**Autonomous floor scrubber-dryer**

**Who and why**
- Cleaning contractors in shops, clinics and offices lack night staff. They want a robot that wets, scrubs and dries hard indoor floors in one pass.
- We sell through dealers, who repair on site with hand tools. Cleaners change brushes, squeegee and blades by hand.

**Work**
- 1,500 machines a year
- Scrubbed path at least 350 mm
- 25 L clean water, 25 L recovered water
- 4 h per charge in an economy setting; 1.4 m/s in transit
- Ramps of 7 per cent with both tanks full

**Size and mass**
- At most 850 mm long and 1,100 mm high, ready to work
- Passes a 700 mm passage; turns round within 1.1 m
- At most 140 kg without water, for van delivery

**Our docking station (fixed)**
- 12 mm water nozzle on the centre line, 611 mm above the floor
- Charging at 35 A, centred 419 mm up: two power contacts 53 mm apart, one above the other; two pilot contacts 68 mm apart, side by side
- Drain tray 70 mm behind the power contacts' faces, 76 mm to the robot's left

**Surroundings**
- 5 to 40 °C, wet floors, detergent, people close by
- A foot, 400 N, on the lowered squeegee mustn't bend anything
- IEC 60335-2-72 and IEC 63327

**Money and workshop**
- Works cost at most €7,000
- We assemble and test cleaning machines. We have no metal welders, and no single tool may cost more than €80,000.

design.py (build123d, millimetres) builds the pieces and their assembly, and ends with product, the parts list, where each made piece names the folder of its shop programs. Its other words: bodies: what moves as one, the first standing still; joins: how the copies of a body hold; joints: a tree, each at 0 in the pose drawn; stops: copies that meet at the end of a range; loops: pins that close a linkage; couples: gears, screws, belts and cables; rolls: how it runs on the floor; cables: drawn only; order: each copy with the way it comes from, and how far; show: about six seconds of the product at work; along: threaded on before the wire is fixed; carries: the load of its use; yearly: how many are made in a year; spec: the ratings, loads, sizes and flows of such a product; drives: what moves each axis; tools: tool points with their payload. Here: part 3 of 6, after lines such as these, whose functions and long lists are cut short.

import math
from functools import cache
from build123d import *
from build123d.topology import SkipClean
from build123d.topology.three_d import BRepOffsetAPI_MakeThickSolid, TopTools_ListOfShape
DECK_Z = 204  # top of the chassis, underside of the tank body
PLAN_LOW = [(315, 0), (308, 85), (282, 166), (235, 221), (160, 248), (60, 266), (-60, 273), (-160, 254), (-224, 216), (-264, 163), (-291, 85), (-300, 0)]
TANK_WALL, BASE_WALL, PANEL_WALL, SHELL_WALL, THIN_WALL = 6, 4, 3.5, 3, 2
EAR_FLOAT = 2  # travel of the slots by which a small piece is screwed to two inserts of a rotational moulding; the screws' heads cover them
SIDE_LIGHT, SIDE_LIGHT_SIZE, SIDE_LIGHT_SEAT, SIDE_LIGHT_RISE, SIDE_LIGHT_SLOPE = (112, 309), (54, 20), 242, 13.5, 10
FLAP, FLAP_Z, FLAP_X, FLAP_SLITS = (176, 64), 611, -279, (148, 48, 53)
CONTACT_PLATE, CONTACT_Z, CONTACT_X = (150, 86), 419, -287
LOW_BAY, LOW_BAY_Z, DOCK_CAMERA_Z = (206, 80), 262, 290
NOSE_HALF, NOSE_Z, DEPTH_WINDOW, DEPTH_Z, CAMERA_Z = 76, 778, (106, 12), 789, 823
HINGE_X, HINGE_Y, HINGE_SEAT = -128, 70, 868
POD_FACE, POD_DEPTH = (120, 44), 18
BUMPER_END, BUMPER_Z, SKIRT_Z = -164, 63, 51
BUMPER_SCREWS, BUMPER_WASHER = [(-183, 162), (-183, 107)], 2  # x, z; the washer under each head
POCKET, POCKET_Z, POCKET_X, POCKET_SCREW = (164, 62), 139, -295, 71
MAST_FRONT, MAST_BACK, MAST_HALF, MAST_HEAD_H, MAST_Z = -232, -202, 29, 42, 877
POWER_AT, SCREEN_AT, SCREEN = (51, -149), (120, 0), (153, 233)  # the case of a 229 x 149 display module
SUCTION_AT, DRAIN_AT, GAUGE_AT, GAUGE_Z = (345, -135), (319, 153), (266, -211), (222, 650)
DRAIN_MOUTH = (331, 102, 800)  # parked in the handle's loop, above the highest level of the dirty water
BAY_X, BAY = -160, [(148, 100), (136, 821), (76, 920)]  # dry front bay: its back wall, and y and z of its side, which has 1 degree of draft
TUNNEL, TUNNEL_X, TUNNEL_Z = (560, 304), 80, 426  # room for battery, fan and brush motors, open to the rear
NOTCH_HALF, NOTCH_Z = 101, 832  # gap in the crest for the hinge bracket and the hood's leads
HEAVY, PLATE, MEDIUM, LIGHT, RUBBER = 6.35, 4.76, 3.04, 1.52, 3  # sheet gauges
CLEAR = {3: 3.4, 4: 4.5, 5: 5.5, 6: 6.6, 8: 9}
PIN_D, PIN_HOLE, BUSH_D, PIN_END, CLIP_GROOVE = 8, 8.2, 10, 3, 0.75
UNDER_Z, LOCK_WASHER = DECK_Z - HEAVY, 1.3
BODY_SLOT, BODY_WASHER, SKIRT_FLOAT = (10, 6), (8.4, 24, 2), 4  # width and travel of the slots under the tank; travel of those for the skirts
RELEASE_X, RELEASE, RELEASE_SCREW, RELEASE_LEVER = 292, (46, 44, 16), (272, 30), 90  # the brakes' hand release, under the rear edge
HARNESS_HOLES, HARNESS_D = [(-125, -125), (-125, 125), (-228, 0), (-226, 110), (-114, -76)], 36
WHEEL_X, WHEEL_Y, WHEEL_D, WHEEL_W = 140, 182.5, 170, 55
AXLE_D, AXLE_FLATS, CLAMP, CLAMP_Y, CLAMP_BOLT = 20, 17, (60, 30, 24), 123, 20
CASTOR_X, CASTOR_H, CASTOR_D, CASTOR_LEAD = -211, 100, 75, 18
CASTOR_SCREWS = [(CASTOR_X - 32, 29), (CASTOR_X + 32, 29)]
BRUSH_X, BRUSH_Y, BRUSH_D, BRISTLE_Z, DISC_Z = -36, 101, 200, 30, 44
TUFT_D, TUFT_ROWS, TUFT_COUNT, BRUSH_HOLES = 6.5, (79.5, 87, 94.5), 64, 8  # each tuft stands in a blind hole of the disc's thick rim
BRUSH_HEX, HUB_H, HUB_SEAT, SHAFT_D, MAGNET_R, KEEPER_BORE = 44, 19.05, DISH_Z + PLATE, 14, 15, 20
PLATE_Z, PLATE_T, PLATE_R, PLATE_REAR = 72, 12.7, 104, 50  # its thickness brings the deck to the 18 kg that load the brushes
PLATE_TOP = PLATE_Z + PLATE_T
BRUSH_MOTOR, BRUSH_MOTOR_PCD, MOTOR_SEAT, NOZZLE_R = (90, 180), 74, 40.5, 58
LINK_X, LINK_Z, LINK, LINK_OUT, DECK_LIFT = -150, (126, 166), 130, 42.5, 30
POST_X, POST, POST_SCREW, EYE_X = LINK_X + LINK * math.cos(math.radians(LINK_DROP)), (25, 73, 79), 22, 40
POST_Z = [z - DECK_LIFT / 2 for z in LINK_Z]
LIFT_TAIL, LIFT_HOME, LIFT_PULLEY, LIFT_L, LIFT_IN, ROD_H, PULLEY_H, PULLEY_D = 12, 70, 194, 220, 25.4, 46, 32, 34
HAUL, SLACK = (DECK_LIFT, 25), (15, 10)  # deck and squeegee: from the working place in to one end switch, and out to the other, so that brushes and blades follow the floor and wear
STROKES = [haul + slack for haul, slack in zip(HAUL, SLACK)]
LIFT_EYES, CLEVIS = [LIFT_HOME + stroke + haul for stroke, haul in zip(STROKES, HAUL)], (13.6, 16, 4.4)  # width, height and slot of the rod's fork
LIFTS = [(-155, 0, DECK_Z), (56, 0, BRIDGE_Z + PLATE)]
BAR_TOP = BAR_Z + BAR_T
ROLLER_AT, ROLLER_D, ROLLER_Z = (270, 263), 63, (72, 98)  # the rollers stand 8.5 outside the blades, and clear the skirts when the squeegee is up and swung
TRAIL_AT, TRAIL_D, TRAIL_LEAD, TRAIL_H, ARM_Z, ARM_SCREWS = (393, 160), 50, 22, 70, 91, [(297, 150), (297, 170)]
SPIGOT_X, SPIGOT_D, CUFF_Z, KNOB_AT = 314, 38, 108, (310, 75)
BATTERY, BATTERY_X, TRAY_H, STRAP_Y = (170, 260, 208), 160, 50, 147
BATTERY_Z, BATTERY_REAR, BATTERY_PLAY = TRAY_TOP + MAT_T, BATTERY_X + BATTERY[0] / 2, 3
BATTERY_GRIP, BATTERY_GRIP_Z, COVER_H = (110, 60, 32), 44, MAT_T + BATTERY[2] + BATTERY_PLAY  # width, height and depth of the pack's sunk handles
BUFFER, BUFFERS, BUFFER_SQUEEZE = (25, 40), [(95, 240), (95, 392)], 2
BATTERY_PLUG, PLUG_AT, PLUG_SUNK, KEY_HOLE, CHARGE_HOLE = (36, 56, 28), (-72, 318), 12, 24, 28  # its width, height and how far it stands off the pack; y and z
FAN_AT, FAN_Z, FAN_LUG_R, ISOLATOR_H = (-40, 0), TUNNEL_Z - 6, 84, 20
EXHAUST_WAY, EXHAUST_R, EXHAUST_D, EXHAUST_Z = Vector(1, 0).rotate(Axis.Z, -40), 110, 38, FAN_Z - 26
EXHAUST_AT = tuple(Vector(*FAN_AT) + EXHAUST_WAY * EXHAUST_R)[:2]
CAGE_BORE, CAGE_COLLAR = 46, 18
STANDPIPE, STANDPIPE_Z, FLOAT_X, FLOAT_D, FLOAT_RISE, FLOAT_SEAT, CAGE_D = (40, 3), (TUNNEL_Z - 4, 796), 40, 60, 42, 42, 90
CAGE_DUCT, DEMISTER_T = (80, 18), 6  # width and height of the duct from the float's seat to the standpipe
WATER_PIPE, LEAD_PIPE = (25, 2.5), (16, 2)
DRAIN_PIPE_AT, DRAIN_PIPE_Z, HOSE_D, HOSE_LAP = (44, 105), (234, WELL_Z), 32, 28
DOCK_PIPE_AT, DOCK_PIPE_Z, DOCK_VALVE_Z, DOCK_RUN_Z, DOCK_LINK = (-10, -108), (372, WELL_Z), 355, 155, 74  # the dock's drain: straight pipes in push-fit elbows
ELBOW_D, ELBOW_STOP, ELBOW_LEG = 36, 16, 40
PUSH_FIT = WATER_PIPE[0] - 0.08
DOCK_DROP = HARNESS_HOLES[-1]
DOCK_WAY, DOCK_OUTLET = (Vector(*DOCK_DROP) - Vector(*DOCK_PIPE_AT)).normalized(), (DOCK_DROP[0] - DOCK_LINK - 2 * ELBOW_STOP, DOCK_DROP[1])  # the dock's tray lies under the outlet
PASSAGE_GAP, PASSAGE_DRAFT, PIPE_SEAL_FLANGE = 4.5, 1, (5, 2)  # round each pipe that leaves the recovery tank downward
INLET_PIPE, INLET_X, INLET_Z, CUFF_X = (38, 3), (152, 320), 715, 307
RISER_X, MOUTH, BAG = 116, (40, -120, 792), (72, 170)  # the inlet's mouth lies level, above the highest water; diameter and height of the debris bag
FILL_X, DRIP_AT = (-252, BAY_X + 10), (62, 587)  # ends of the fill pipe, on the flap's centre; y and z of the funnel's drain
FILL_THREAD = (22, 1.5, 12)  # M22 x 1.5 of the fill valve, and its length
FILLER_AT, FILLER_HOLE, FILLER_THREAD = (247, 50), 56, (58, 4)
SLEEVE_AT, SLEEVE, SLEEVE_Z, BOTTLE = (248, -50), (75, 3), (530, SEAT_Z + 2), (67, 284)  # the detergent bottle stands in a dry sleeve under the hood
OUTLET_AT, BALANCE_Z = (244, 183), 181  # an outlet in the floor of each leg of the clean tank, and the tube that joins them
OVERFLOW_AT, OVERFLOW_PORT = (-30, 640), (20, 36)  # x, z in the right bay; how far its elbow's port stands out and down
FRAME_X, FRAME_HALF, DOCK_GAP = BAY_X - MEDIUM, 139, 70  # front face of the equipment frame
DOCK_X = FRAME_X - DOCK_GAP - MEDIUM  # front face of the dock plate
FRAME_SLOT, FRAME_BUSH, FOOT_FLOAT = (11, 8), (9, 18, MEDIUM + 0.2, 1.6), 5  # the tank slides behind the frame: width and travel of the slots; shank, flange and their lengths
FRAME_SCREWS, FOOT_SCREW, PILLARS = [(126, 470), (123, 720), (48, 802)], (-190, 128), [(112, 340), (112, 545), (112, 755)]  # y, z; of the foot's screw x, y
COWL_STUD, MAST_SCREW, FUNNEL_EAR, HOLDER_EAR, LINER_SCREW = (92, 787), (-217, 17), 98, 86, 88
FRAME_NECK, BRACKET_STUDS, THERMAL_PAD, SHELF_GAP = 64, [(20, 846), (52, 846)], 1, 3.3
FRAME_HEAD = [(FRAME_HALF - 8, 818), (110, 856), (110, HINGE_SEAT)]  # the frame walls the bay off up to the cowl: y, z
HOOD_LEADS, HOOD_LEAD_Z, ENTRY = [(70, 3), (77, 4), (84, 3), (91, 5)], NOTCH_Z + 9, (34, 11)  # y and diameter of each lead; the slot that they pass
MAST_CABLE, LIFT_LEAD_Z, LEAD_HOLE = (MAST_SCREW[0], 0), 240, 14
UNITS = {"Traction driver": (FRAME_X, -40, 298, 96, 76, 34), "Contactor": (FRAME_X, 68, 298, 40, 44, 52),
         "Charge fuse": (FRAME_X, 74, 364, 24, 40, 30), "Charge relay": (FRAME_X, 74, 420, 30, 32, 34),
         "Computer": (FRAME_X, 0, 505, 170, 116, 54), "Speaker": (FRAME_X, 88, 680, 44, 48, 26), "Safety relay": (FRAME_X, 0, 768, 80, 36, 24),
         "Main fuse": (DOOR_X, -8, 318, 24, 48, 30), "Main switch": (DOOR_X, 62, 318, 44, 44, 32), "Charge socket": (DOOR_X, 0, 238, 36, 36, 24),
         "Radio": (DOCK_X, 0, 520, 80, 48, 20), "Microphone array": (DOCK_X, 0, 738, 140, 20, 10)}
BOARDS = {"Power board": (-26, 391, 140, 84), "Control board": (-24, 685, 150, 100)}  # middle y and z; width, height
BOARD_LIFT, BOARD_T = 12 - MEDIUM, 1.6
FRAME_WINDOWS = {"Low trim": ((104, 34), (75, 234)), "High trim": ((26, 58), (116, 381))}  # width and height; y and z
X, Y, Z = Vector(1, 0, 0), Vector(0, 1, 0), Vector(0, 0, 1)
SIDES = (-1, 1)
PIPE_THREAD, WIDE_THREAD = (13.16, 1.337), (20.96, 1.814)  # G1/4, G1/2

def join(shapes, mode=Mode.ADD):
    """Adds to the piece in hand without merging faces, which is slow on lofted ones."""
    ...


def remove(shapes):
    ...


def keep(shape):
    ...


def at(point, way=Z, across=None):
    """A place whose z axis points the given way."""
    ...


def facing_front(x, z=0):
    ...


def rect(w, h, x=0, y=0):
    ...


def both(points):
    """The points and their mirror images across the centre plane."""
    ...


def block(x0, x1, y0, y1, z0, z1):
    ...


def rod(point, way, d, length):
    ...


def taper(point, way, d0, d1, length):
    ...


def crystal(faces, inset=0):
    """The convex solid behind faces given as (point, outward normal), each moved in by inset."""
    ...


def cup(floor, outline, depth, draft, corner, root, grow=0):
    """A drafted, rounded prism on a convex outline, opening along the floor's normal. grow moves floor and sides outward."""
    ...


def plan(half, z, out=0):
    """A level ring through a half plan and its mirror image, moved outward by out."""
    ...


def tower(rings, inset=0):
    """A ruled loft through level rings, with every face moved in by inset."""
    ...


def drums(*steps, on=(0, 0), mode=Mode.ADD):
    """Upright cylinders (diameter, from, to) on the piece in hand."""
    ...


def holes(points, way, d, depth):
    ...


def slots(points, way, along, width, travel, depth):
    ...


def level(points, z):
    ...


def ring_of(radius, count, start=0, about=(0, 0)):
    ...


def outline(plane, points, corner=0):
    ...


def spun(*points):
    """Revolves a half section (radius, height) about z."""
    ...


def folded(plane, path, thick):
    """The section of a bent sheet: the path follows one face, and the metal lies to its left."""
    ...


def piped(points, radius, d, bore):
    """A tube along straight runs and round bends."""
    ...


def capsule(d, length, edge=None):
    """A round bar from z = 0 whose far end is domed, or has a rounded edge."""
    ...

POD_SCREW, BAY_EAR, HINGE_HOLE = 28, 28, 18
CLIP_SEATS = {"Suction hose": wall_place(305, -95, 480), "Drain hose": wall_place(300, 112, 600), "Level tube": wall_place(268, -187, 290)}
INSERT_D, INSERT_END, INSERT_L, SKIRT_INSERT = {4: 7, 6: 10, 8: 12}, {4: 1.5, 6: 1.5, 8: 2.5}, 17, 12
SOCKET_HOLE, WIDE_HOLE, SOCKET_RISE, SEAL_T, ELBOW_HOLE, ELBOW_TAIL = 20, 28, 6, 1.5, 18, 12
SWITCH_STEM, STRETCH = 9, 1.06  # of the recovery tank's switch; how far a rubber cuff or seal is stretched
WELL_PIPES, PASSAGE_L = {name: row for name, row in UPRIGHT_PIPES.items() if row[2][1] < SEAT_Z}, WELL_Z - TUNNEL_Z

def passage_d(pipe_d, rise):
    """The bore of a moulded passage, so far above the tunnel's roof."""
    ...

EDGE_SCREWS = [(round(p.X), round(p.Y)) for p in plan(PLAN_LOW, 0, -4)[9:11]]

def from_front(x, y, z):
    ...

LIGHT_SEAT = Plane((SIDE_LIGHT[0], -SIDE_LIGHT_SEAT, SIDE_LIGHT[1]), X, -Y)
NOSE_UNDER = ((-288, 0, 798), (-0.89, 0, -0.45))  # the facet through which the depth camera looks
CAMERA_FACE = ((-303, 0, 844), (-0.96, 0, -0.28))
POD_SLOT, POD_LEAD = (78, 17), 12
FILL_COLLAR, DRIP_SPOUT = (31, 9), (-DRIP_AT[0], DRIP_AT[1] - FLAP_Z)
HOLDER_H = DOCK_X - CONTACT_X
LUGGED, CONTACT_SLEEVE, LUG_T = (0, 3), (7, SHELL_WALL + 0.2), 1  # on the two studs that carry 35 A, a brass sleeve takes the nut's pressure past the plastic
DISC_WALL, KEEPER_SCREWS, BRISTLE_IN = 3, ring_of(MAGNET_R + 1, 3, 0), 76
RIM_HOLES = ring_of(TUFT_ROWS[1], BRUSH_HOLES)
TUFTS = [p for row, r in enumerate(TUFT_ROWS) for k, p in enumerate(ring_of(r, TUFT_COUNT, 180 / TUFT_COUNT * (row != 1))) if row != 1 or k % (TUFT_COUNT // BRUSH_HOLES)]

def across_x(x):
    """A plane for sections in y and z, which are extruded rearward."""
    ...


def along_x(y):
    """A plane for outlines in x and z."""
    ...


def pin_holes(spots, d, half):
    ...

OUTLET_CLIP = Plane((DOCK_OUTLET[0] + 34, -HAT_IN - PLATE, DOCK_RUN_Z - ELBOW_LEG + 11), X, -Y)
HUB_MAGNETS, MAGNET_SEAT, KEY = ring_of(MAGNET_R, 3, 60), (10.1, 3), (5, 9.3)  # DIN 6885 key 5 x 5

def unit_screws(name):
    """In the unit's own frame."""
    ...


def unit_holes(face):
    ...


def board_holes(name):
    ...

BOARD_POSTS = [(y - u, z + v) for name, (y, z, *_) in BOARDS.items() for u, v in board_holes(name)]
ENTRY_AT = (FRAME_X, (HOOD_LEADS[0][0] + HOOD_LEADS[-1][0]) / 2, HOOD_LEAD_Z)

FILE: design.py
@cache
def make_front_frame():
    """Carries the electronics, the dock plate, the mast, the cowl and the hood's hinges."""
    half = [(FRAME_HALF, DECK_Z), (FRAME_HALF, 420), *FRAME_HEAD, (MAST_HALF, HINGE_SEAT), (MAST_HALF, MAST_Z)]
    with BuildPart() as frame:
        extrude(folded(along_x(0), [(FOOT_SCREW[0] - 14, DECK_Z), (BAY_X, DECK_Z), (BAY_X, MAST_Z), (MAST_FRONT - 1, MAST_Z)], MEDIUM), FRAME_HALF, both=True)
        extrude(outline(across_x(-300), [*half, *((-y, z) for y, z in half[::-1])]), 200, dir=X, mode=Mode.INTERSECT)
        for size, (y, z) in FRAME_WINDOWS.values():
            for s in SIDES:
                extrude(outline(across_x(FRAME_X), rect(*size, s * y, z), 8), MEDIUM, dir=X, mode=Mode.SUBTRACT)
        holes([(FRAME_X, 0, LIFT_LEAD_Z)], X, LEAD_HOLE, MEDIUM)
        sideways = lambda spots: [(FRAME_X, s * y, z) for s in SIDES for y, z in spots]
        slots(sideways(FRAME_SCREWS), X, Z, *FRAME_SLOT, MEDIUM)
        slots([ENTRY_AT], X, Y, ENTRY[1], ENTRY[0] - ENTRY[1], MEDIUM)
        holes(sideways(PILLARS), X, 5, MEDIUM)  # for clinch studs
        holes(unit_holes(FRAME_X) + sideways([COWL_STUD]), X, 4, MEDIUM)  # for clinch studs
        holes([(FRAME_X, y, z) for y, z in BOARD_POSTS], X, 4.2, MEDIUM)  # for clinch standoffs
        holes([(FRAME_X, 0, FLAP_Z)], X, WATER_PIPE[0] + 9, MEDIUM)  # clears the fill pipe's weld
        holes(sideways(BRACKET_STUDS), X, CLEAR[5], MEDIUM)
        slots(level(both([FOOT_SCREW]), DECK_Z), Z, X, CLEAR[5], FOOT_FLOAT, MEDIUM)
        holes(level(both([MAST_SCREW]), MAST_Z), -Z, CLEAR[4], MEDIUM)
        holes(level([MAST_CABLE], MAST_Z), -Z, LEAD_HOLE, MEDIUM)
    return frame.part


HINGE_BOLTS, CLINCH_HOLE = [(HINGE_X - HINGE_HOLE, s * HINGE_Y + t * HINGE_HOLE) for s in SIDES for t in SIDES], 8.7


def make_hinge_bracket():
    """Roofs the gap in the crest, and takes the hinges' torque into the front frame; the hood's leads pass under its ends."""
    half, foot = NOTCH_HALF - 1, NOTCH_Z + 2
    edge = [(FRAME_NECK, foot), (FRAME_NECK, foot + 16), (half, foot + 16), (half, HINGE_SEAT)]
    with BuildPart() as bracket:
        extrude(folded(along_x(0), [(HINGE_X - 3, HINGE_SEAT), (BAY_X, HINGE_SEAT), (BAY_X, foot)], MEDIUM), half, both=True)
        extrude(outline(across_x(BAY_X), [*edge, *((-y, z) for y, z in edge[::-1])]), 40, dir=X, mode=Mode.INTERSECT)
        holes([(BAY_X, s * y, z) for s in SIDES for y, z in BRACKET_STUDS], X, 5, MEDIUM)  # for clinch studs
        holes(level(HINGE_BOLTS, HINGE_SEAT), -Z, CLINCH_HOLE, MEDIUM)  # for clinch nuts
    return bracket.part


def make_mast_plate():
    """Lies in the mast's foot and spreads the pull of its two screws."""
    with BuildPart() as plate:
        extrude(outline(Plane.XY, rect(21, 48), 3), amount=MEDIUM)
        holes([(0, s * MAST_SCREW[1], 0) for s in SIDES], Z, CLEAR[4], MEDIUM)
        holes([(0, 0, 0)], Z, LEAD_HOLE, MEDIUM)
    return plate.part


CAMERA_SCREWS = [(22.5, DEPTH_Z + 3), (8, CAMERA_Z + 8)]  # y, z
DOCK_SCREWS = [(FUNNEL_EAR, FLAP_Z), (HOLDER_EAR, CONTACT_Z), (LINER_SCREW, LOW_BAY_Z)]


def make_dock_plate():
    half = [(122, 236), (122, 766), (48, 772), (48, 840)]
    with BuildPart() as plate:
        extrude(outline(across_x(DOCK_X), [*half, *((-y, z) for y, z in half[::-1])], 5), MEDIUM, dir=X)
        for w, h, y, z in ((120, 70, 0, CONTACT_Z), (170, 50, 0, 685), (170, 36, 0, 340), (20, 12, 0, DEPTH_Z + 3), (16, 12, 0, CAMERA_Z - 4), (24, 18, 0, 482)):
            extrude(outline(across_x(DOCK_X), rect(w, h, y, z), 5), MEDIUM, dir=X, mode=Mode.SUBTRACT)
        sideways = lambda spots: [(DOCK_X, s * y, z) for s in SIDES for y, z in spots]
        holes(sideways(PILLARS), X, CLEAR[5], MEDIUM)
        holes(sideways(DOCK_SCREWS) + unit_holes(DOCK_X), X, 3, MEDIUM)
        holes(sideways(CAMERA_SCREWS), X, CLEAR[3], MEDIUM)
        holes([(DOCK_X, 0, FLAP_Z)], X, WATER_PIPE[0] + 3, MEDIUM)
        holes([(DOCK_X, *DRIP_AT)], X, 11, MEDIUM)
        holes([(DOCK_X, 0, DOCK_CAMERA_Z)], X, 16.2, MEDIUM)
    return plate.part


FAN_GASKET = (92, 62, 8)  # squeezed to 6; it clears the flange of the standpipe's seal


def make_fan_gasket():
    with BuildPart() as gasket:
        drums((FAN_GASKET[0], 0, FAN_GASKET[2]))
        drums((FAN_GASKET[1], 0, FAN_GASKET[2]), mode=Mode.SUBTRACT)
    return gasket.part


def bare_board(name):
    with BuildPart() as board:
        extrude(outline(Plane.XY, rect(*BOARDS[name][2:]), 3), amount=BOARD_T)
        holes(level(board_holes(name), 0), Z, 3.2, BOARD_T)
    return board.part


def make_power_board():
    return bare_board("Power board")


def make_control_board():
    return bare_board("Control board")


# ---------------------------------------------------------------- standard parts
CAP_HEAD, BUTTON_HEAD = {4: 7, 5: 8.5, 6: 10, 8: 13}, {3: (5.7, 1.65), 4: (7.6, 2.2), 5: (9.5, 2.75), 6: (10.5, 3.3)}
SOCKET = {"ISO4762": {4: 3, 5: 4, 6: 5, 8: 6}, "ISO7380": {3: 2, 4: 2.5, 5: 3, 6: 4}, "ISO10642": {6: 4}}
NUTS = {"ISO4032 M4": (7, 3.2), "ISO4032 M6": (10, 5.2), "ISO4035 M8": (13, 4), "ISO10511 M4": (7, 5), "ISO7040 M5": (8, 6.2), "ISO7040 M6": (10, 7), "ISO7040 M8": (13, 9.2)}
WASHERS, SPRING_WASHER = {4: (4.3, 9, 0.8), 8: (8.4, 16, 1.6)}, 0.5


def hexagon(flats, z0, z1, mode=Mode.ADD):
    with BuildSketch(Plane.XY.offset(z0)) as sketch:
        RegularPolygon(flats / 2, 6, major_radius=False)
    extrude(sketch.sketch, z1 - z0, mode=mode)


def annulus(bore, d, z0, z1):
    with BuildPart() as ring:
        drums((d, z0, z1))
        drums((bore, z0, z1), mode=Mode.SUBTRACT)
    return ring.part


@cache
def standard(code):
    """A screw, nut, washer, stud, standoff or magnet, by its name."""
    family, size = code.split()
    d, length, *_ = [float(v) for v in size.strip("M").split("x")] + [0]
    with BuildPart() as part:
        if family == "ISO4762":
            drums((d, -length, 0), (CAP_HEAD[d], 0, d))
            hexagon(SOCKET[family][d], 0.45 * d, d, Mode.SUBTRACT)
        elif family == "ISO7380":
            head, high = BUTTON_HEAD[d]
            spun((0, -length), (d / 2, -length), (d / 2, 0), (head / 2, 0), (head / 2, 0.2 * high), (0.4 * head, 0.65 * high), (0.33 * d + 0.35, high), (0, high))
            hexagon(SOCKET[family][d], 0.35 * high, high, Mode.SUBTRACT)
        elif family == "ISO10642":
            spun((0, -length), (d / 2, -length), (d / 2, -0.62 * d), (1.12 * d, 0), (0, 0))
            hexagon(SOCKET[family][d], -0.4 * d, 0, Mode.SUBTRACT)
        elif family == "ISO4026":
            drums((d, -length, 0))
            hexagon(d / 2, -0.6 * d, 0, Mode.SUBTRACT)
        elif code == "DIN466 M4":
            drums((8, 0, 5.2), (16, 5.2, 9.2))
            drums((d, 0, 10), mode=Mode.SUBTRACT)
        elif code == "CLINCH M6":
            drums((CLINCH_HOLE, -0.9, 0), (11, 0, 4))
            drums((d, -1, 4), mode=Mode.SUBTRACT)
        elif code == "DIN137 M4":
            add(annulus(*WASHERS[d][:2], 0, SPRING_WASHER))
        elif code in NUTS:
            hexagon(NUTS[code][0], 0, NUTS[code][1])
            drums((d, 0, 10), mode=Mode.SUBTRACT)
        elif family == "ISO7089":
            add(annulus(*WASHERS[d][:2], 0, WASHERS[d][2]))
        elif family == "STANDOFF":
            add(annulus(d, 4.2, 0, length))
        elif family == "DIN6799":
            add(annulus(d, 2 * d, 0, 0.7))
            extrude(outline(Plane.XY, [(0, -2.6), (2, -2.6), (7, -3.6), (7, 3.6), (2, 2.6), (0, 2.6)]), 0.7, mode=Mode.SUBTRACT)
        else:
            drums((d, 0, length))
    return part.part


@cache
def make_insert(d, length=INSERT_L):
    with BuildPart() as insert:
        add(at((0, 0, 0), -Z) * capsule(INSERT_D[d], length))
        drums((d, INSERT_END[d] - length, 0), mode=Mode.SUBTRACT)
    return insert.part

@cache
def make_bush():
    with BuildPart() as bush:
        spun((4.03, -4.5), (4.55, -4.5), (5.02, -3.7), (5.02, 0), (7.5, 0), (7.5, 1), (4.03, 1))
    return bush.part


def make_slide_washer():
    return annulus(8.4, 16, 0, 1)


@cache
def make_hub_washer():
    return annulus(6.4, 18, 0, 1.6)


@cache
def make_body_washer():
    return annulus(*BODY_WASHER[:2], 0, BODY_WASHER[2])


@cache
def make_frame_bush():
    """Its shank is tightened on the insert, and leaves the frame free under its flange."""
    shank, flange, length, thick = FRAME_BUSH
    with BuildPart() as bush:
        drums((shank, 0, length), (flange, length, length + thick))
        drums((6.4, 0, length + thick), mode=Mode.SUBTRACT)
    return bush.part


@cache
def make_pipe_seal(d):
    """Pushed up into a moulded passage, round a pipe of that diameter; the vacuum draws it tighter."""
    foot, head, (rim, thick) = passage_d(d, 0) / 2 + 0.5, passage_d(d, PASSAGE_L) / 2 + 0.5, PIPE_SEAL_FLANGE
    with BuildPart() as seal:
        spun((d / 2 - 0.5, -thick), (foot + rim, -thick), (foot + rim, 0), (foot, 0), (head, PASSAGE_L - 1), (head - 1, PASSAGE_L), (d / 2 - 0.5, PASSAGE_L))
    return seal.part


def make_lead_entry():
    """Seals the hood's four leads in the frame's slot; z = 0 is the frame's front face."""
    with BuildPart() as entry:
        for grow, depth in ((4, 2), (0.6, -MEDIUM)):
            with BuildSketch():
                SlotOverall(ENTRY[0] + grow, ENTRY[1] + grow)
            extrude(amount=depth)
        for y, d in HOOD_LEADS:
            holes([(ENTRY_AT[1] - y, 0, 2)], -Z, d, MEDIUM + 2)
    return entry.part


@cache
def make_bumper_washer():
    return annulus(6.4, 16, 0, BUMPER_WASHER)


def make_switch_seal():
    return annulus(SWITCH_STEM / STRETCH, (LEAD_PIPE[0] - 2 * LEAD_PIPE[1]) * STRETCH, -6, 0)


def make_fill_seal():
    return annulus(WATER_PIPE[0] / STRETCH, FILL_COLLAR[0] + 0.4, 0, FILL_COLLAR[1])


@cache
def make_socket(hole=SOCKET_HOLE, bore=PIPE_THREAD[0]):
    """Spin welded into the tank's wall; z = 0 is the wall's face."""
    with BuildPart() as socket:
        drums((hole, -TANK_WALL, 0), (hole + 6, 0, SOCKET_RISE))
        drums((bore, -TANK_WALL, SOCKET_RISE), mode=Mode.SUBTRACT)
    return socket.part


@cache
def make_socket_seal():
    return annulus(13.7, 20.6, 0, SEAL_T)


def make_overflow_seal():
    return annulus(21.5, 28.6, 0, SEAL_T)


@cache
def make_hose_clamp():
    with BuildPart() as clamp:
        add(annulus(HOSE_D - 0.6, HOSE_D + 0.8, -4.5, 4.5))
        add([block(HOSE_D / 2, HOSE_D / 2 + 8, -8, 8, -4.5, 4.5), rod((HOSE_D / 2 + 4.5, 8, 0), Y, 7, 7)])
    return clamp.part


@cache
def make_ear_clamp():
    with BuildPart() as clamp:
        add(annulus(15.6, 16.8, -3, 3))
        add(block(8, 11, -2.5, 2.5, -3, 3))
    return clamp.part


@cache
def make_contact_sleeve():
    return annulus(4.2, CONTACT_SLEEVE[0], 0, CONTACT_SLEEVE[1])


@cache
def make_charge_lug():
    with BuildPart() as lug:
        add([annulus(4.3, 10, 0, LUG_T), block(4, 10, -2.5, 2.5, 0, LUG_T), rod((9, 0, 3.3), X, 6.6, 11)])
    return lug.part


@cache
def make_buffer():
    with BuildPart() as buffer:
        drums((BUFFER[0], 0, BUFFER[1]))
        drums((6, 0, 8), mode=Mode.SUBTRACT)
    return buffer.part


@cache
def make_lock_washer():
    return annulus(6.1, 11.8, 0, LOCK_WASHER)


def make_cage_seal():
    """Seals and holds the float cage, which pulls off by hand for cleaning."""
    return annulus(STANDPIPE[0] / STRETCH, CAGE_BORE + 0.2, -CAGE_COLLAR, 0)


def cable_bush(d, depth):
    with BuildPart() as bush:
        drums((d + 5, 0, 1.5), (d + 0.8, -depth, 0))
        drums((d - 3, -depth, 1.5), mode=Mode.SUBTRACT)
    return bush.part


@cache
def make_harness_bush():
    return cable_bush(HARNESS_D, HEAVY + 0.5)


@cache
def make_lead_bush():
    return cable_bush(LEAD_HOLE, MEDIUM + SHELL_WALL / 2)


@cache
def make_trim(name):
    """Lines the edge of a window in the front frame."""
    w, h = FRAME_WINDOWS[name][0]
    with BuildPart() as trim:
        extrude(outline(Plane.XY, rect(w + 3, h + 3), 9.5), 1.5)
        extrude(outline(Plane.XY, rect(w, h), 8), -MEDIUM - 1)
        extrude(outline(Plane.XY, rect(w - 3, h - 3), 6.5), 5, both=True, mode=Mode.SUBTRACT)
    return trim.part


@cache
def make_panel_nut():
    with BuildPart() as nut:
        hexagon(19, 0, 3.5)
        drums((16, 0, 3.5), mode=Mode.SUBTRACT)
    return nut.part


@cache
def make_pillar():
    with BuildPart() as pillar:
        hexagon(8, 0, DOCK_GAP)
        drums((5, 0, 12), (5, DOCK_GAP - 12, DOCK_GAP), mode=Mode.SUBTRACT)
    return pillar.part


ROPE_STUD, ROPE_EYE = (-PLATE_T - 13, 13, 29), 19


def make_rope_stud():
    """The swaged end of the deck's rope; its two nuts set the rope's length. z = 0 is the top of the deck plate."""
    with BuildPart() as stud:
        drums((6, *ROPE_STUD[:2]), (5, *ROPE_STUD[1:]))
    return stud.part


@cache
def make_rope_eye():
    """The swaged end of a rope, which a pin holds in the rod's fork or in the yoke."""
    with BuildPart() as eye:
        add([rod((0, -2, 0), Y, 15, 4), rod((0, 0, 6), Z, 4, ROPE_EYE - 6)])
        pin_holes([(0, 0)], CLEAR[PIN_D], 2)
    return eye.part


@cache
def make_roller_screw():
    with BuildPart() as screw:
        drums((6, -11, 0), (7.97, 0, 40), (13, 40, 45.5))
        hexagon(4, 42.2, 45.5, Mode.SUBTRACT)
    return screw.part


def star_knob(hub):
    with BuildPart() as knob:
        drums((hub, 0, 10), (32, 10, 21))
        holes(level(ring_of(17.5, 7), 10), Z, 8.5, 11)
        chamfer(knob.faces().sort_by(Axis.Z)[-1].edges(), 1)
    return knob.part


@cache
def make_clamp_knob():
    with BuildPart() as knob:
        add(star_knob(12))
        drums((6, -16, 0))
    return knob.part


@cache
def make_height_knob():
    with BuildPart() as knob:
        add(star_knob(14))
        drums((8, 0, 19), mode=Mode.SUBTRACT)
    return knob.part


def hinge_leaf(side, y0, y1):
    with BuildPart() as leaf:
        add(block(*sorted((side * 8.5, side * 30)), -30, 30, 0, 7))
        add([block(*sorted((0, side * 9)), y0, y1, 0, 7), rod((0, y0, 8), Y, 16, y1 - y0)])
        with Locations(*((side * HINGE_HOLE, s * HINGE_HOLE, 7) for s in SIDES)):
            CounterSinkHole(3.2, 6.72, 7, 90)
    return leaf.part


@cache
def make_fixed_leaf():
    with BuildPart() as leaf:
        add([hinge_leaf(-1, -30, 7), rod((0, 7, 8), Y, 8, 23)])
    return leaf.part


@cache
def make_moving_leaf():
    with BuildPart() as leaf:
        add([hinge_leaf(1, 7.3, 30), block(-1, 3, 7.3, 30, 12, 19.5)])  # the lug stops the hood upright
        holes([(0, 7, 8)], Y, 8.06, 24)
    return leaf.part


# ---------------------------------------------------------------- bought units: wheels and drives
@cache
def make_wheel_stator():
    """Axle, windings, encoder and brake of a hub motor; z points outward."""
    with BuildPart() as stator:
        drums((AXLE_D, -78, 24), (112, -15, 15), (25, -17, 17))
        add([block(-11, 11, *sorted((s * AXLE_FLATS / 2, s * 11)), -78, -44) for s in SIDES], mode=Mode.SUBTRACT)
    return stator.part


@cache
def make_wheel_bearing():
    return annulus(AXLE_D, 32, -3.5, 3.5)


@cache
def make_wheel_rotor():
    w = WHEEL_W / 2
    with BuildPart() as rotor:
        spun((10.2, -w), (52, -w), (56, 2 - w), (70, 2 - w), (70, w - 2), (56, w - 2), (52, w), (0, w), (0, 24.3), (16.02, 24.3), (16.02, 17), (56.6, 17), (56.6, -17), (16.02, -17), (16.02, -24.2), (10.2, -24.2))
    return rotor.part


@cache
def make_tyre():
    with BuildPart() as tyre:
        add(annulus(140, WHEEL_D, -WHEEL_W / 2, WHEEL_W / 2))
        fillet(tyre.edges().filter_by(GeomType.CIRCLE).group_by(SortBy.RADIUS)[-1], 8)
    return tyre.part


def make_castor_plate():
    with BuildPart() as plate:
        extrude(outline(Plane.XY, rect(82, 75), 7), amount=-4)
        drums((52, -8, -4), (12, -18, -8))
        holes([(x - CASTOR_X, y, 0) for x, y in both(CASTOR_SCREWS)], -Z, CLEAR[6], 4)
    return plate.part


def make_castor_fork():
    axle = (-CASTOR_LEAD, CASTOR_D / 2 - CASTOR_H)
    with BuildPart() as fork:
        drums((56, -20, -8.1))
        extrude(outline(along_x(0), [(-26, -19), (axle[0] - 11, axle[1] - 8), (axle[0] + 9, axle[1] - 8), (24, -19)]), 4, both=True)
        add([rod((axle[0], -24, axle[1]), Y, 10, 48), *(rod((axle[0], s * 23.3, axle[1]), Y * s, 16, 3) for s in SIDES)])
        drums((12.06, -18.1, -8), mode=Mode.SUBTRACT)
    return fork.part


def wheel(d, width, bore, edge):
    w, r = width / 2, d / 2
    with BuildPart() as disc:
        half = [(bore / 2, w), (0.36 * r, w), (0.42 * r, w - 2), (0.66 * r, w - 2), (0.72 * r, w), (r, w)]
        spun(*half, *((x, -z) for x, z in half[::-1]))
        fillet(disc.edges().filter_by(GeomType.CIRCLE).group_by(SortBy.RADIUS)[-1], edge)
    return disc.part


@cache
def make_castor_wheel():
    return wheel(CASTOR_D, 18.8, 10.06, 4)


@cache
def make_trail_stem():
    with BuildPart() as stem:
        drums((8, 0, 36), (34, -4, 0), (10, -9, -4))
    return stem.part


@cache
def make_trail_fork():
    axle = (TRAIL_LEAD, TRAIL_D / 2 - TRAIL_H)
    with BuildPart() as fork:
        drums((34, -11, -4.1))
        for y in (-11.3, 9.3):
            extrude(outline(along_x(y), [(-12, -10), (axle[0] - 5, axle[1] - 6), (axle[0] + 7, axle[1] - 5), (axle[0] + 5, -24), (12, -10)]), 2, dir=Y)
        add(rod((axle[0], -13.5, axle[1]), Y, 6, 27))
        drums((10.06, -9.1, -4), mode=Mode.SUBTRACT)
    return fork.part


@cache
def make_trail_wheel():
    return wheel(TRAIL_D, 18, 6.06, 5)


@cache
def make_roller():
    r, low, top = ROLLER_D / 2, ROLLER_Z[0] - BAR_TOP, ROLLER_Z[1] - BAR_TOP
    with BuildPart() as roller:
        spun((4.02, 0.1), (10, 0.1), (10, low), (r - 3, low), (r, low + 3), (r, top - 10), (r - 2, top - 7), (r - 5, top - 6), (r - 7, top), (4.02, top))
    return roller.part


@cache
def make_brush_motor():
    d, height = BRUSH_MOTOR
    with BuildPart() as motor:
        drums((40, -5, 0), (d, 0, 62), (d - 6, 62, height - 12), (d - 2, height - 12, height))
        add(rod((-36, 0, height - 24), -X, 14, 16))  # cable gland
        drums((18.05, -5, 30), mode=Mode.SUBTRACT)
        holes(level(ring_of(BRUSH_MOTOR_PCD / 2, 4, 45), 0), Z, 6, 14)
    return motor.part


SHAFT_END = HUB_SEAT + 0.3 - PLATE_TOP


@cache
def make_brush_shaft():
    shoulder = HUB_SEAT + HUB_H - PLATE_TOP
    with BuildPart() as shaft:
        drums((18, shoulder, 29.9), (SHAFT_D - 0.02, SHAFT_END, shoulder))
        add(block(0, KEY[1] - 0.3, -KEY[0] / 2, KEY[0] / 2, SHAFT_END + 2, shoulder - 2))
        drums((6, SHAFT_END, SHAFT_END + 13), mode=Mode.SUBTRACT)
    return shaft.part


@cache
def make_bristles():
    r = BRUSH_D / 2
    with BuildPart() as tufts:
        extrude(outline(Plane.XY, [p for pair in zip(ring_of(r - 2.6, TUFT_COUNT), ring_of(r, TUFT_COUNT, 180 / TUFT_COUNT)) for p in pair]), BRISTLE_Z - 0.2)
        drums((2 * BRISTLE_IN - 0.8, 0, DISC_Z), mode=Mode.SUBTRACT)
        holes(level(RIM_HOLES, 0), Z, 7, BRISTLE_Z)
        add([rod((x, y, BRISTLE_Z - 1), Z, TUFT_D + 0.1, DISC_Z - DISC_WALL - BRISTLE_Z + 1) for x, y in TUFTS])
    return tufts.part


def make_actuator(k):
    """In the frame of its channel."""
    nose = LIFT_HOME + STROKES[k] - 13
    with BuildPart() as case:
        add(block(2, 45, 0.4 - LIFT_IN, LIFT_IN - 0.4, MEDIUM, ROD_H + 12))
        fillet(case.edges().filter_by(Axis.X), 5)
        add([rod((45, 0, 20), X, 28, 60), rod((45, 0, ROD_H), X, 22, nose - 45)])
        holes([(LIFT_TAIL + 10, 0, ROD_H)], X, 14.06, nose)
        pin_holes([(LIFT_TAIL, ROD_H)], PIN_D + 0.05, LIFT_IN)
    return case.part


def make_actuator_rod(k):
    (width, height, slot), eye, tail = CLEVIS, LIFT_EYES[k], LIFT_TAIL + 10 + HAUL[k]
    with BuildPart() as ram:
        add([rod((tail, 0, ROD_H), X, 14, eye - 11 - tail), block(eye - 12, eye, -width / 2, width / 2, ROD_H - height / 2, ROD_H + height / 2), rod((eye, -width / 2, ROD_H), Y, height, width)])
        pin_holes([(eye, ROD_H)], PIN_HOLE, width)
        add(block(eye - 8.5, eye + height, -slot / 2, slot / 2, ROD_H - height, ROD_H + height), mode=Mode.SUBTRACT)
    return ram.part


def make_brake_release():
    """Pulled back, its lever draws both wheels' brakes off by Bowden cables, with or without power, and its switch takes the torque off. z = 0 lies on the chassis, at the lever's pivot."""
    length, width, height = RELEASE
    x, y = RELEASE_SCREW[0] - RELEASE_X, RELEASE_SCREW[1]
    with BuildPart() as case:
        extrude(outline(Plane.XY, rect(length, width, 12 - length / 2), 4), -height)
        extrude(outline(Plane.XY, rect(16, 2 * y + 14, x), 4), -3)
        holes(level(both([(x, y)]), 0), -Z, CLEAR[5], 3)
        drums((10.1, -height, -4), mode=Mode.SUBTRACT)
    return case.part


def make_brake_lever():
    under = -RELEASE[2] - 0.2
    with BuildPart() as lever:
        extrude(outline(Plane.XY.offset(under), rect(16, RELEASE_LEVER + 8, 0, RELEASE_LEVER / 2 - 4), 7), -8)
        drums((10, under, -4))
    return lever.part


# ---------------------------------------------------------------- bought units: water and air
def make_fan():
    """z = 0 is its inlet face."""
    lug = TUNNEL_Z - ISOLATOR_H - FAN_Z
    with BuildPart() as fan:
        drums((145, -48, 0))
        fillet(fan.edges().filter_by(GeomType.CIRCLE), 6)
        drums((88, -112, -48), (72, -125, -112))
        for x, y in ring_of(FAN_LUG_R - 6, 3):
            drums((30, lug - 4, lug), on=(x, y))
        add(rod(EXHAUST_WAY * 60 + Z * (EXHAUST_Z - FAN_Z), EXHAUST_WAY, EXHAUST_D, 26))  # outlet
        holes(level(ring_of(FAN_LUG_R, 3), lug), -Z, CLEAR[6], 4)
        drums((36, -30, 0), mode=Mode.SUBTRACT)
        holes([(0, 0, EXHAUST_Z - FAN_Z)], EXHAUST_WAY, 33, 90)
    return fan.part


def make_silencer():
    """Leads the fan's damp air down through the chassis, away from the electrics."""
    start = Vector(*FAN_AT, EXHAUST_Z) + EXHAUST_WAY * 73.5
    return piped([tuple(start), (*EXHAUST_AT, EXHAUST_Z), (*EXHAUST_AT, UNDER_Z - 4)], 24, 44, EXHAUST_D / STRETCH)


@cache
def make_isolator():
    with BuildPart() as bobbin:
        drums((18, -ISOLATOR_H, 0), (6, 0, 12))
        drums((6, -ISOLATOR_H, 10 - ISOLATOR_H), mode=Mode.SUBTRACT)
    return bobbin.part


FLOAT_REST = -FLOAT_RISE - math.sqrt((FLOAT_D / 2) ** 2 - (FLOAT_SEAT / 2) ** 2)


CAGE_FLOOR = FLOAT_REST - FLOAT_D / 2


def make_float_cage():
    """Sits on the standpipe; an overfull tank lifts the ball onto the seat and shuts the fan off. The air enters by 100 cm2 of slots, none of which faces the inlet, and can't lift the ball."""
    reach, (width, height) = FLOAT_X - FAN_AT[0], CAGE_DUCT
    turned = lambda shape, angles: [shape.rotate(Axis.Z, a).translate((reach, 0, 0)) for a in angles]
    with BuildPart() as cage:
        extrude(outline(Plane.XY, rect(reach + width, width, reach / 2), width / 2 - 1), amount=height)
        drums((CAGE_BORE + 6, -CAGE_COLLAR, 0))
        drums((CAGE_D, CAGE_FLOOR - 3, 2), on=(reach, 0))
        extrude(outline(Plane.XY.offset(2.5), rect(reach + width - 4, width - 4, reach / 2), width / 2 - 3), amount=height - 4.5, mode=Mode.SUBTRACT)
        drums((CAGE_BORE, -CAGE_COLLAR, 0), (STANDPIPE[0] - 2 * STANDPIPE[1], 0, 3), mode=Mode.SUBTRACT)
        drums((CAGE_D - 4, CAGE_FLOOR, 0), (FLOAT_SEAT, 0, 3), on=(reach, 0), mode=Mode.SUBTRACT)
        add(turned(block(0, CAGE_D, -15, 15, CAGE_FLOOR + 4, -4), range(-30, 180, 60)), mode=Mode.SUBTRACT)
        add(turned(block(FLOAT_D / 2 + 0.3, CAGE_D / 2 - 1, -1, 1, CAGE_FLOOR, 0), range(0, 360, 60)))  # guides
    return cage.part


def make_demister():
    """An open-cell sleeve over the cage's slots, which breaks foam and catches spray."""
    return annulus(CAGE_D - 2, CAGE_D + 2 * DEMISTER_T, CAGE_FLOOR, -1)


def make_float():
    with BuildPart() as ball:
        Sphere(FLOAT_D / 2)
    return ball.part


def make_riser():
    """Rises over the highest level, so that the tank can't run back down the hose, and blows level along the side wall, away from the float."""
    y = SUCTION_AT[1]
    return piped([(INLET_X[0] + 18, y, INLET_Z), (RISER_X, y, INLET_Z), (RISER_X, y, MOUTH[2]), MOUTH], 24, 44, INLET_PIPE[0] / STRETCH)


def make_debris_bag():
    """Hangs by its neck, which lies along x, from the inlet's mouth at the origin."""
    d, height = BAG
    with BuildPart() as bag:
        for wall, mode in ((0, Mode.ADD), (1, Mode.SUBTRACT)):
            add(at((d / 2, 0, 24 - wall), -Z) * capsule(d - 2 * wall, height - 2 * wall, 20 - wall), mode=mode)
            add(rod((-18, 0, 0), X, 47 - 4 * wall, 18 + d / 2), mode=mode)
    return bag.part


def ribbed(d, bore, z0, z1, step):
    ribs = [p for k in range(int((z1 - z0) / step)) for p in ((d / 2, z0 + k * step), (d / 2, z0 + (k + 0.3) * step), (d / 2 - 2, z0 + (k + 0.65) * step))]
    with BuildPart() as hose:
        spun((bore / 2, z0), *ribs, (d / 2, z1), (bore / 2, z1))
    return hose.part


HOSE_FOOT, CUFF_REACH = 236, 26  # below this the suction hose swings with the squeegee


def make_suction_hose():
    x, y = SUCTION_AT
    with BuildPart() as hose:
        add(ribbed(38, 32, HOSE_FOOT, INLET_Z - 47, 8).translate((x, y, 0)))
        add(piped([(x, y, INLET_Z - 50), (x, y, INLET_Z), (CUFF_X, y, INLET_Z)], 24, 44, INLET_PIPE[0] / STRETCH).cut(block(0, 500, -300, 0, 0, INLET_Z - 47)))
        add(annulus(32, 44, INLET_Z - 53, INLET_Z - 47).translate((x, y, 0)))
    return hose.part


def make_cuff():
    return piped([(SPIGOT_X, 0, BAR_TOP + 2), (SPIGOT_X, 0, CUFF_Z), (SPIGOT_X, -CUFF_REACH, CUFF_Z)], 24, 44, SPIGOT_D / STRETCH)


HOSE_BORE = WATER_PIPE[0] / STRETCH


def make_drain_hose():
    (x, y), (px, py), (mx, my, mouth), run, foot, ribs = DRAIN_AT, DRAIN_PIPE_AT, DRAIN_MOUTH, 155, 196, 660
    with BuildPart() as hose:
        add(ribbed(HOSE_D, HOSE_BORE, foot, ribs, 8).translate((x, y, 0)))
        add(piped([(x, y, foot), (x, y, run), (210, py, run), (px, py, run), (px, py, DRAIN_PIPE_Z[0] + HOSE_LAP)], 30, HOSE_D, HOSE_BORE))
        add(piped([(x, y, ribs), (x, y, ribs + 14), (mx, my, ribs + 66), (mx, my, mouth - 18)], 30, HOSE_D, HOSE_BORE))
        drums((36, mouth - 18, mouth), (40, mouth, mouth + 12), on=(mx, my))  # cuff and stopper
    return hose.part


def make_drain_valve():
    """Empties the recovery tank at the dock. The grab rings of its push-fit sockets grip the pipes; its outlet lies along -x, at z = 0."""
    stop, top = math.dist(DOCK_PIPE_AT, DOCK_DROP) - ELBOW_STOP - DOCK_LINK, DOCK_PIPE_Z[0] + HOSE_LAP - DOCK_VALVE_Z
    with BuildPart() as valve:
        drums((38, -19, top))
        add([rod((0, 0, 0), -X, ELBOW_D, stop + HOSE_LAP), block(16, 62, -20, 20, -26, 20)])
        drums((PUSH_FIT, top - HOSE_LAP, top), (19, -9.5, top), mode=Mode.SUBTRACT)
        holes([(0, 0, 0)], -X, 19, stop)
        holes([(-stop, 0, 0)], -X, PUSH_FIT, HOSE_LAP)
    return valve.part


@cache
def make_dock_elbow():
    """Its sockets lie along x and z."""
    with BuildPart() as elbow:
        add(piped([(ELBOW_STOP, 0, 0), (0, 0, 0), (0, 0, ELBOW_STOP)], ELBOW_STOP - 0.5, WATER_PIPE[0] - 1, 20))
        for way in (X, Z):
            add([taper(way * (ELBOW_STOP - 0.4), way, WATER_PIPE[0] + 3, ELBOW_D, 7), rod(way * (ELBOW_STOP + 6.6), way, ELBOW_D, ELBOW_LEG - ELBOW_STOP - 6.6)])
        for way in (X, Z):
            holes([way * (ELBOW_STOP - 0.5)], way, 20, 1)
            holes([way * ELBOW_STOP], way, PUSH_FIT, ELBOW_LEG)
    return elbow.part


def make_level_tube():
    return annulus(ELBOW_TAIL / STRETCH, 16, GAUGE_Z[0] + 9, GAUGE_Z[1] - 9)


@cache
def make_level_elbow():
    with BuildPart() as elbow:
        add(piped([(0, 0, 12), (0, 0, 0), (24, 0, 0)], 7, ELBOW_TAIL, 8))
        add(piped([(0, 0, 9), (0, 0, 0), (9, 0, 0)], 8.5, 16, 10))
        add(annulus(8, ELBOW_HOLE, 8.6, 22))
    return elbow.part


CLIP_T = 1.5
CLIPPED = {"Suction hose": (SUCTION_AT, 38), "Drain hose": (DRAIN_AT, HOSE_D), "Level tube": (GAUGE_AT, 16), "Dock elbow": (DOCK_OUTLET, ELBOW_D)}
CLIP_PLACES = {**CLIP_SEATS, "Dock elbow": OUTLET_CLIP}


@cache
def make_clip(name):
    """A stand-off clip, in the frame of its seat on the wall."""
    (x, y), d = CLIPPED[name]
    seat = CLIP_PLACES[name]
    u, _, w = seat.to_local_coords(Vector(x, y, seat.origin.Z))
    side = math.copysign(1, u)
    leg = u - side * (d + CLIP_T) / 2
    with BuildPart() as clip:
        add([block(*sorted((-side * 7, leg + side * CLIP_T / 2)), -7, 7, 0, CLIP_T), block(leg - CLIP_T / 2, leg + CLIP_T / 2, -7, 7, 0, max(w, CLIP_T)), rod((u, -7, w), Y, d + 2 * CLIP_T, 14)])
        holes([(u, -7, w)], Y, d, 14)
        add(block(u - 0.42 * d, u + 0.42 * d, -7, 7, w - d, w), mode=Mode.SUBTRACT)
        holes([(0, 0, 0)], Z, CLEAR[4], CLIP_T)
    return clip.part


def bay_foot():
    add(block(-12, 12, -BAY_EAR - 7, BAY_EAR + 7, 0, 3))
    slots([(0, s * BAY_EAR, 0) for s in SIDES], Z, Y, CLEAR[4], EAR_FLOAT, 3)


def make_pump():
    with BuildPart() as pump:
        bay_foot()
        add([rod((-52, 0, 21.5), X, 38, 64), block(12, 52, -21, 21, 2, 44), rod((52, 0, 22), X, 8, 14), rod((32, 21, 22), Y, 8, 14)])
    return pump.part


def make_feed_valve():
    with BuildPart() as valve:
        bay_foot()
        add([block(-13, 13, -18, 18, 3, 22), rod((0, 0, 22), Z, 26, 22), rod((13, 0, 12), X, 8, 14), *(rod((-13, y, 12), -X, 8, 8) for y in (-12, 0, 12))])
    return valve.part


def make_dosing_pump():
    with BuildPart() as pump:
        bay_foot()
        drums((28, 3, 26), (42, 26, 44))
        add([rod((x, 0, 35), -Y, 6, 30) for x in (-12, 12)])
    return pump.part


NIPPLE, PORT_DROP, STRAINER_WAY = 10, DECK_Z - BALANCE_Z - SOCKET_RISE - SEAL_T, Vector(-0.8, 0.6, 0)


def nipple():
    """The G1/4 thread and hexagon of a fitting; z = 0 bears on its sealing washer."""
    drums((PIPE_THREAD[0], -NIPPLE, 0))
    hexagon(20, 0, 5)


def make_strainer():
    """Hangs under the left leg, within reach from behind. The right leg's tube enters above its tap; with the bowl unscrewed, both legs drain."""
    with BuildPart() as strainer:
        nipple()
        drums((32, 5, 27), (28, 27, 62))
        add([rod((0, 0, PORT_DROP), -Y, 19, 32), rod((0, 0, PORT_DROP), STRAINER_WAY, 12, 27), rod((0, 0, 20), X, 10, 21), block(21, 26, -16, 16, 16, 24)])  # ports, and the tap
        drums((9, -NIPPLE, PORT_DROP), mode=Mode.SUBTRACT)
    return strainer.part


def make_balance_elbow():
    with BuildPart() as elbow:
        nipple()
        drums((19, 5, PORT_DROP + 9.5))
        add(rod((0, 0, PORT_DROP), Y, 18, 32))
        drums((9, -NIPPLE, PORT_DROP), mode=Mode.SUBTRACT)
    return elbow.part


def make_overflow():
    """Always open: should the dock not stop filling, the water runs down its tube to the floor ahead of the squeegee, at under 3 kPa for 10 L/min."""
    out, down = OVERFLOW_PORT
    with BuildPart() as elbow:
        drums((WIDE_THREAD[0], -NIPPLE, 0), (24, 6, out + 12))
        hexagon(27, 0, 6)
        add(rod((0, 0, out), -Y, 23, down))
        drums((15, -NIPPLE, out + 7), mode=Mode.SUBTRACT)
        holes([(0, 0, out)], -Y, 13, down)
    return elbow.part


def make_bottle():
    d, height = BOTTLE
    with BuildPart() as bottle:
        add(capsule(d, height, 16))
        drums((30, height, height + 20))
    return bottle.part


def make_filler_neck():
    with BuildPart() as neck:
        drums((FILLER_HOLE, -TANK_WALL, 0), (FILLER_HOLE + 12, 0, 3), (FILLER_THREAD[0], 3, 16))
        drums((FILLER_HOLE - 6, -TANK_WALL, 16), mode=Mode.SUBTRACT)
    return neck.part


def make_filler_cap():
    """Vents the clean tank."""
    with BuildPart() as cap:
        add(Pos(0, 0, 4) * capsule(FILLER_THREAD[0] + 8, 14, 2))
        drums((FILLER_THREAD[0], 4, 16), (3, 16, 18), mode=Mode.SUBTRACT)
        holes(level(ring_of(FILLER_THREAD[0] / 2 + 6.5, 12), 4), Z, 8, 14)
    return cap.part


def make_fill_valve():
    """Screwed into the mouth of the fill pipe by two flats; its lip seals on the dock's nozzle, whose pressure opens it."""
    r, stem, (d, _, length) = WATER_PIPE[0] / 2 - 0.5, WATER_PIPE[0] / 2 - WATER_PIPE[1] - 0.5, FILL_THREAD
    with BuildPart() as valve:
        spun((7, -26), (stem, -26), (stem, -length), (d / 2, -length), (d / 2, 0), (r, 0), (r, 12), (r - 2, 12), (6, 2), (6, 0), (7, -1))
        add([Pos(0, s * (d / 2 + 2)) * block(-r, r, -2, 2, 3, 12) for s in SIDES], mode=Mode.SUBTRACT)
    return valve.part


@cache
def make_nozzle():
    with BuildPart() as nozzle:
        hexagon(12, 0, 6)
        drums((7, 6, 20), (8, -9, 0), (6, -20, -9))
        drums((3, -20, 20), mode=Mode.SUBTRACT)
    return nozzle.part


@cache
def make_level_switch():
    """Its prism looks into the clean water; the lead leaves the head."""
    with BuildPart() as switch:
        nipple()
        add([rod((0, 0, -NIPPLE), -Z, 10, 4), taper((0, 0, -NIPPLE - 4), -Z, 10, 1, 4.5)])
    return switch.part


def make_well_switch():
    """Stands on the sensor pipe, down which its lead runs."""
    with BuildPart() as switch:
        drums((18, 0, 6), (SWITCH_STEM, -12, 0))
        add(taper((0, 0, 6), Z, 8, 1, 3.5))
    return switch.part


# ---------------------------------------------------------------- bought units: electrics and sensors
def make_battery():
    with BuildPart() as pack:
        add(block(-BATTERY[0] / 2, BATTERY[0] / 2, -BATTERY[1] / 2, BATTERY[1] / 2, 0, BATTERY[2]))
        fillet(pack.edges(), 5)
        extrude(outline(across_x(BATTERY[0] / 2), rect(BATTERY_PLUG[0] - 8, BATTERY_PLUG[1] - 8, PLUG_AT[0], PLUG_AT[1] - BATTERY_Z), 4), -PLUG_SUNK, mode=Mode.SUBTRACT)  # its socket
        width, height, depth = BATTERY_GRIP
        for face in (Plane((BATTERY[0] / 2, 0, BATTERY_GRIP_Z), Y, X), Plane((0, 0, BATTERY[2]), Y, Z)):  # one handle pulls it out, the other carries it
            extrude(outline(face, rect(width, height), 10), -depth, mode=Mode.SUBTRACT)
            add(rod(face.from_local_coords((-width / 2 - 1, 0, -7)), Y, 12, width + 2))
    return pack.part


def make_battery_plug():
    """Touch-safe and keyed: both poles and the data pair. z = 0 lies on the pack."""
    w, h, high = BATTERY_PLUG
    with BuildPart() as plug:
        extrude(outline(Plane.XY, rect(w, h), 6), high)
        extrude(outline(Plane.XY, rect(w - 7.95, h - 7.95), 4), 1 - PLUG_SUNK)  # a little tight in its socket
    return plug.part


def make_switch_key():
    """In the frame of its switch."""
    with BuildPart() as key:
        drums((10, -16, -4))
        add(block(-3, 3, -17, 17, -32, -13))
    return key.part


@cache
def make_unit(name):
    """A cased unit with screw ears; the computer and the driver have cooling fins."""
    w, h, deep = UNITS[name][3:]
    with BuildPart() as unit:
        extrude(outline(Plane.XY, rect(w + 23, h), 4), amount=3)
        extrude(outline(Plane.XY, rect(w, h), 20 - 0.1 if name in ("Contactor", "Speaker") else 3), amount=deep)
        if name in ("Computer", "Traction driver"):
            with BuildSketch(Plane.XY.offset(deep)):
                with GridLocations(8, 0, w // 8 - 1, 1):
                    Rectangle(5, h)
            extrude(amount=-0.3 * deep, mode=Mode.SUBTRACT)
        if name == "Main switch":
            drums((KEY_HOLE - 2, -12, 0))
            drums((10.1, -12, -4), mode=Mode.SUBTRACT)
        if name == "Charge socket":
            drums((CHARGE_HOLE - 1, -10, 0))  # with its cap
        holes(level(unit_screws(name), 0), Z, CLEAR[3 if UNITS[name][0] == DOCK_X else 4], 3)
    return unit.part


LIDAR_H = MAST_HEAD_H - THERMAL_PAD


def make_lidar():
    with BuildPart() as lidar:
        with Locations((0, 0, 3)):
            Sphere(26)
        split(bisect_by=Plane.XY.offset(-2), keep=Keep.BOTTOM)
        drums((56, -2, 0), (44, 0, LIDAR_H))
        holes([(0, s * 14, LIDAR_H) for s in SIDES], -Z, 3, 7)
    return lidar.part


def make_thermal_pad():
    with BuildPart() as pad:
        drums((44, LIDAR_H, MAST_HEAD_H))
        holes([(0, s * 14, LIDAR_H) for s in SIDES], Z, 5, THERMAL_PAD)
    return pad.part

def make_depth_camera():
    with BuildPart() as camera:
        add(block(-270, DOCK_X, -55, 55, DEPTH_Z - 6, DEPTH_Z + 12))
        add(cup(from_front(-290, 0, DEPTH_Z), rect(DEPTH_WINDOW[0] - 0.6, DEPTH_WINDOW[1] - 0.6), 21, 0, 5.5, 0) & crystal([NOSE_UNDER], 0.6))
        holes([(DOCK_X, s * CAMERA_SCREWS[0][0], CAMERA_SCREWS[0][1]) for s in SIDES], -X, 3, 7)
    return camera.part


def make_front_camera():
    with BuildPart() as camera:
        add(block(-270, DOCK_X, -13, 13, CAMERA_Z - 11, CAMERA_Z + 13))
        add(rod((-270, 0, CAMERA_Z), -X, 15.6, 35) & crystal([CAMERA_FACE], 0.6))
        holes([(DOCK_X, s * CAMERA_SCREWS[1][0], CAMERA_SCREWS[1][1]) for s in SIDES], -X, 3, 7)
    return camera.part


@cache
def make_pod_camera():
    with BuildPart() as camera:
        extrude(outline(Plane.XY.offset(2.5), rect(90, 32), 4), POD_DEPTH - 2.5)
        extrude(outline(Plane.XY.offset(POD_DEPTH), rect(POD_FACE[0] - 3.5, POD_FACE[1] - 3.5), 5.5), -2)  # base plate
        with BuildSketch(Plane.XY.offset(1)):
            SlotOverall(POD_SLOT[0] - 0.6, POD_SLOT[1] - 0.6)
        extrude(amount=2)
        for width, depth in ((8, POD_DEPTH - 6), (CLEAR[4], POD_DEPTH)):
            slots([(s * POD_SCREW, 0, 0) for s in SIDES], Z, X, width, EAR_FLOAT, depth)
    return camera.part


def barrel(head, rise, depth):
    """A unit on an M16 x 1 barrel; z = 0 is the panel's face."""
    with BuildPart() as unit:
        drums((head, 0, rise))
        fillet(unit.edges().group_by(Axis.Z)[-1], min(rise / 2, 3))
        drums((16, -depth, 0))
    return unit.part


def make_dock_camera():
    with BuildPart() as camera:
        add(barrel(18, 56.5, 12))
        drums((11, 54.5, 56.5), mode=Mode.SUBTRACT)
    return camera.part


def make_range_sensor():
    return barrel(22, 4.5, 30)


def make_power_button():
    return barrel(19, 2.5, 24)


def make_stop_body():
    with BuildPart() as body:
        add(barrel(20, 9, 28))
        drums((12.1, 0.5, 9), mode=Mode.SUBTRACT)
    return body.part


def make_stop_head():
    with BuildPart() as head:
        drums((30, 12, 19))
        fillet(head.edges().group_by(Axis.Z)[-1], 2)
        drums((12, 3.5, 12))
    return head.part


def make_beacon():
    with BuildPart() as beacon:
        ribs = [p for z in range(6, 38, 4) for p in ((25 - z / 30, z), (25 - z / 30, z + 2), (24.3 - z / 30, z + 3))]
        spun((0, -14), (8, -14), (8, 0), (25, 0), *ribs, (23.7, 39), (22.8, 42), (20, 43), (0, 43))
    return beacon.part


def make_screen():
    with BuildPart() as screen:
        extrude(outline(Plane.XY, rect(SCREEN[0] + 14, SCREEN[1] + 14), 8), amount=1.5)
        extrude(outline(Plane.XY, rect(*SCREEN), 5), amount=-16)
    return screen.part


@cache
def make_led_module():
    with BuildPart() as module:
        with BuildSketch():
            SlotOverall(38, 8)
        extrude(amount=-3)
    return module.part


EDGE_STEPS, EDGE_IN, EDGE_END, EDGE_SEAT = [(47, 18), (52, 23), (58, 23), (BUMPER_Z, 18)], -14, -190, 54


def edge_profile(x0, x1):
    with BuildPart() as strip:
        join(tower([plan(PLAN_LOW, z, out) for z, out in EDGE_STEPS]))
        keep(block(x0, x1, -300, 300, 0, 100))
        remove(tower([plan(PLAN_LOW, z, EDGE_IN) for z in (40, 70)]))
    return strip.part


def make_safety_edge():
    with BuildPart() as edge:
        join(edge_profile(-400, EDGE_END))
        remove([rod((x, y, 40), Z, 8.2, EDGE_SEAT - 40) for x, y in both(EDGE_SCREWS)])
        remove([rod((x, y, 50), Z, CLEAR[4], 20) for x, y in both(EDGE_SCREWS)])
    return edge.part


@cache
def make_edge_cap():
    """The right one; turned over, it is the left."""
    with BuildPart() as cap:
        join(edge_profile(EDGE_END, BUMPER_END - 2).solids().sort_by(Axis.Y)[-1])
        face = max(cap.part.find_intersection_points(Axis((BUMPER_END - 9, 0, (47 + BUMPER_Z) / 2), Y)), key=lambda hit: hit[0].Y)
        join(at(face[0] - face[1], face[1]) * standard("ISO7380 M3x1"))  # the head of its screw
    return cap.part


# ---------------------------------------------------------------- where the copies stand
def upward(points, z):
    return [at(p) for p in level(points, z)]


def downward(points, z):
    return [at(p, -Z, X) for p in level(points, z)]


def forward(spots, x):
    """Places at y and z on both sides, which face the front."""
    return [at((x, s * y, z), -X) for s in SIDES for y, z in spots]


def outward(spots, y, way=1):
    """Places at x and z on both sides, which face away from the centre plane, or toward it."""
    return [at((x, s * y, z), Y * s * way, X) for s in SIDES for x, z in spots]


def raised(places, height):
    return [p * Pos(0, 0, height) for p in places]


DOCK = facing_front(DOCK_X).location
WHEELS = outward([(WHEEL_X, WHEEL_D / 2)], WHEEL_Y)
CASTOR = Pos(CASTOR_X, 0, CASTOR_H)
TRAILS = upward(both([TRAIL_AT]), TRAIL_H)
HINGES = upward(both([(HINGE_X, HINGE_Y)]), HINGE_SEAT)
LIFT_PLACES = [Pos(*p) for p in LIFTS]
LINK_ENDS = [((LINK_X, a), (POST_X, b)) for a, b in zip(LINK_Z, POST_Z)]
FAN = Pos(*FAN_AT, FAN_Z)
HOLDER_FACE = DOCK * Pos(0, CONTACT_Z, HOLDER_H)
POCKET_FLOOR = facing_front(POCKET_X, POCKET_Z).location
LENSES = [LIGHT_SEAT.location, Plane((SIDE_LIGHT[0], SIDE_LIGHT_SEAT, SIDE_LIGHT[1]), X, Y).location]
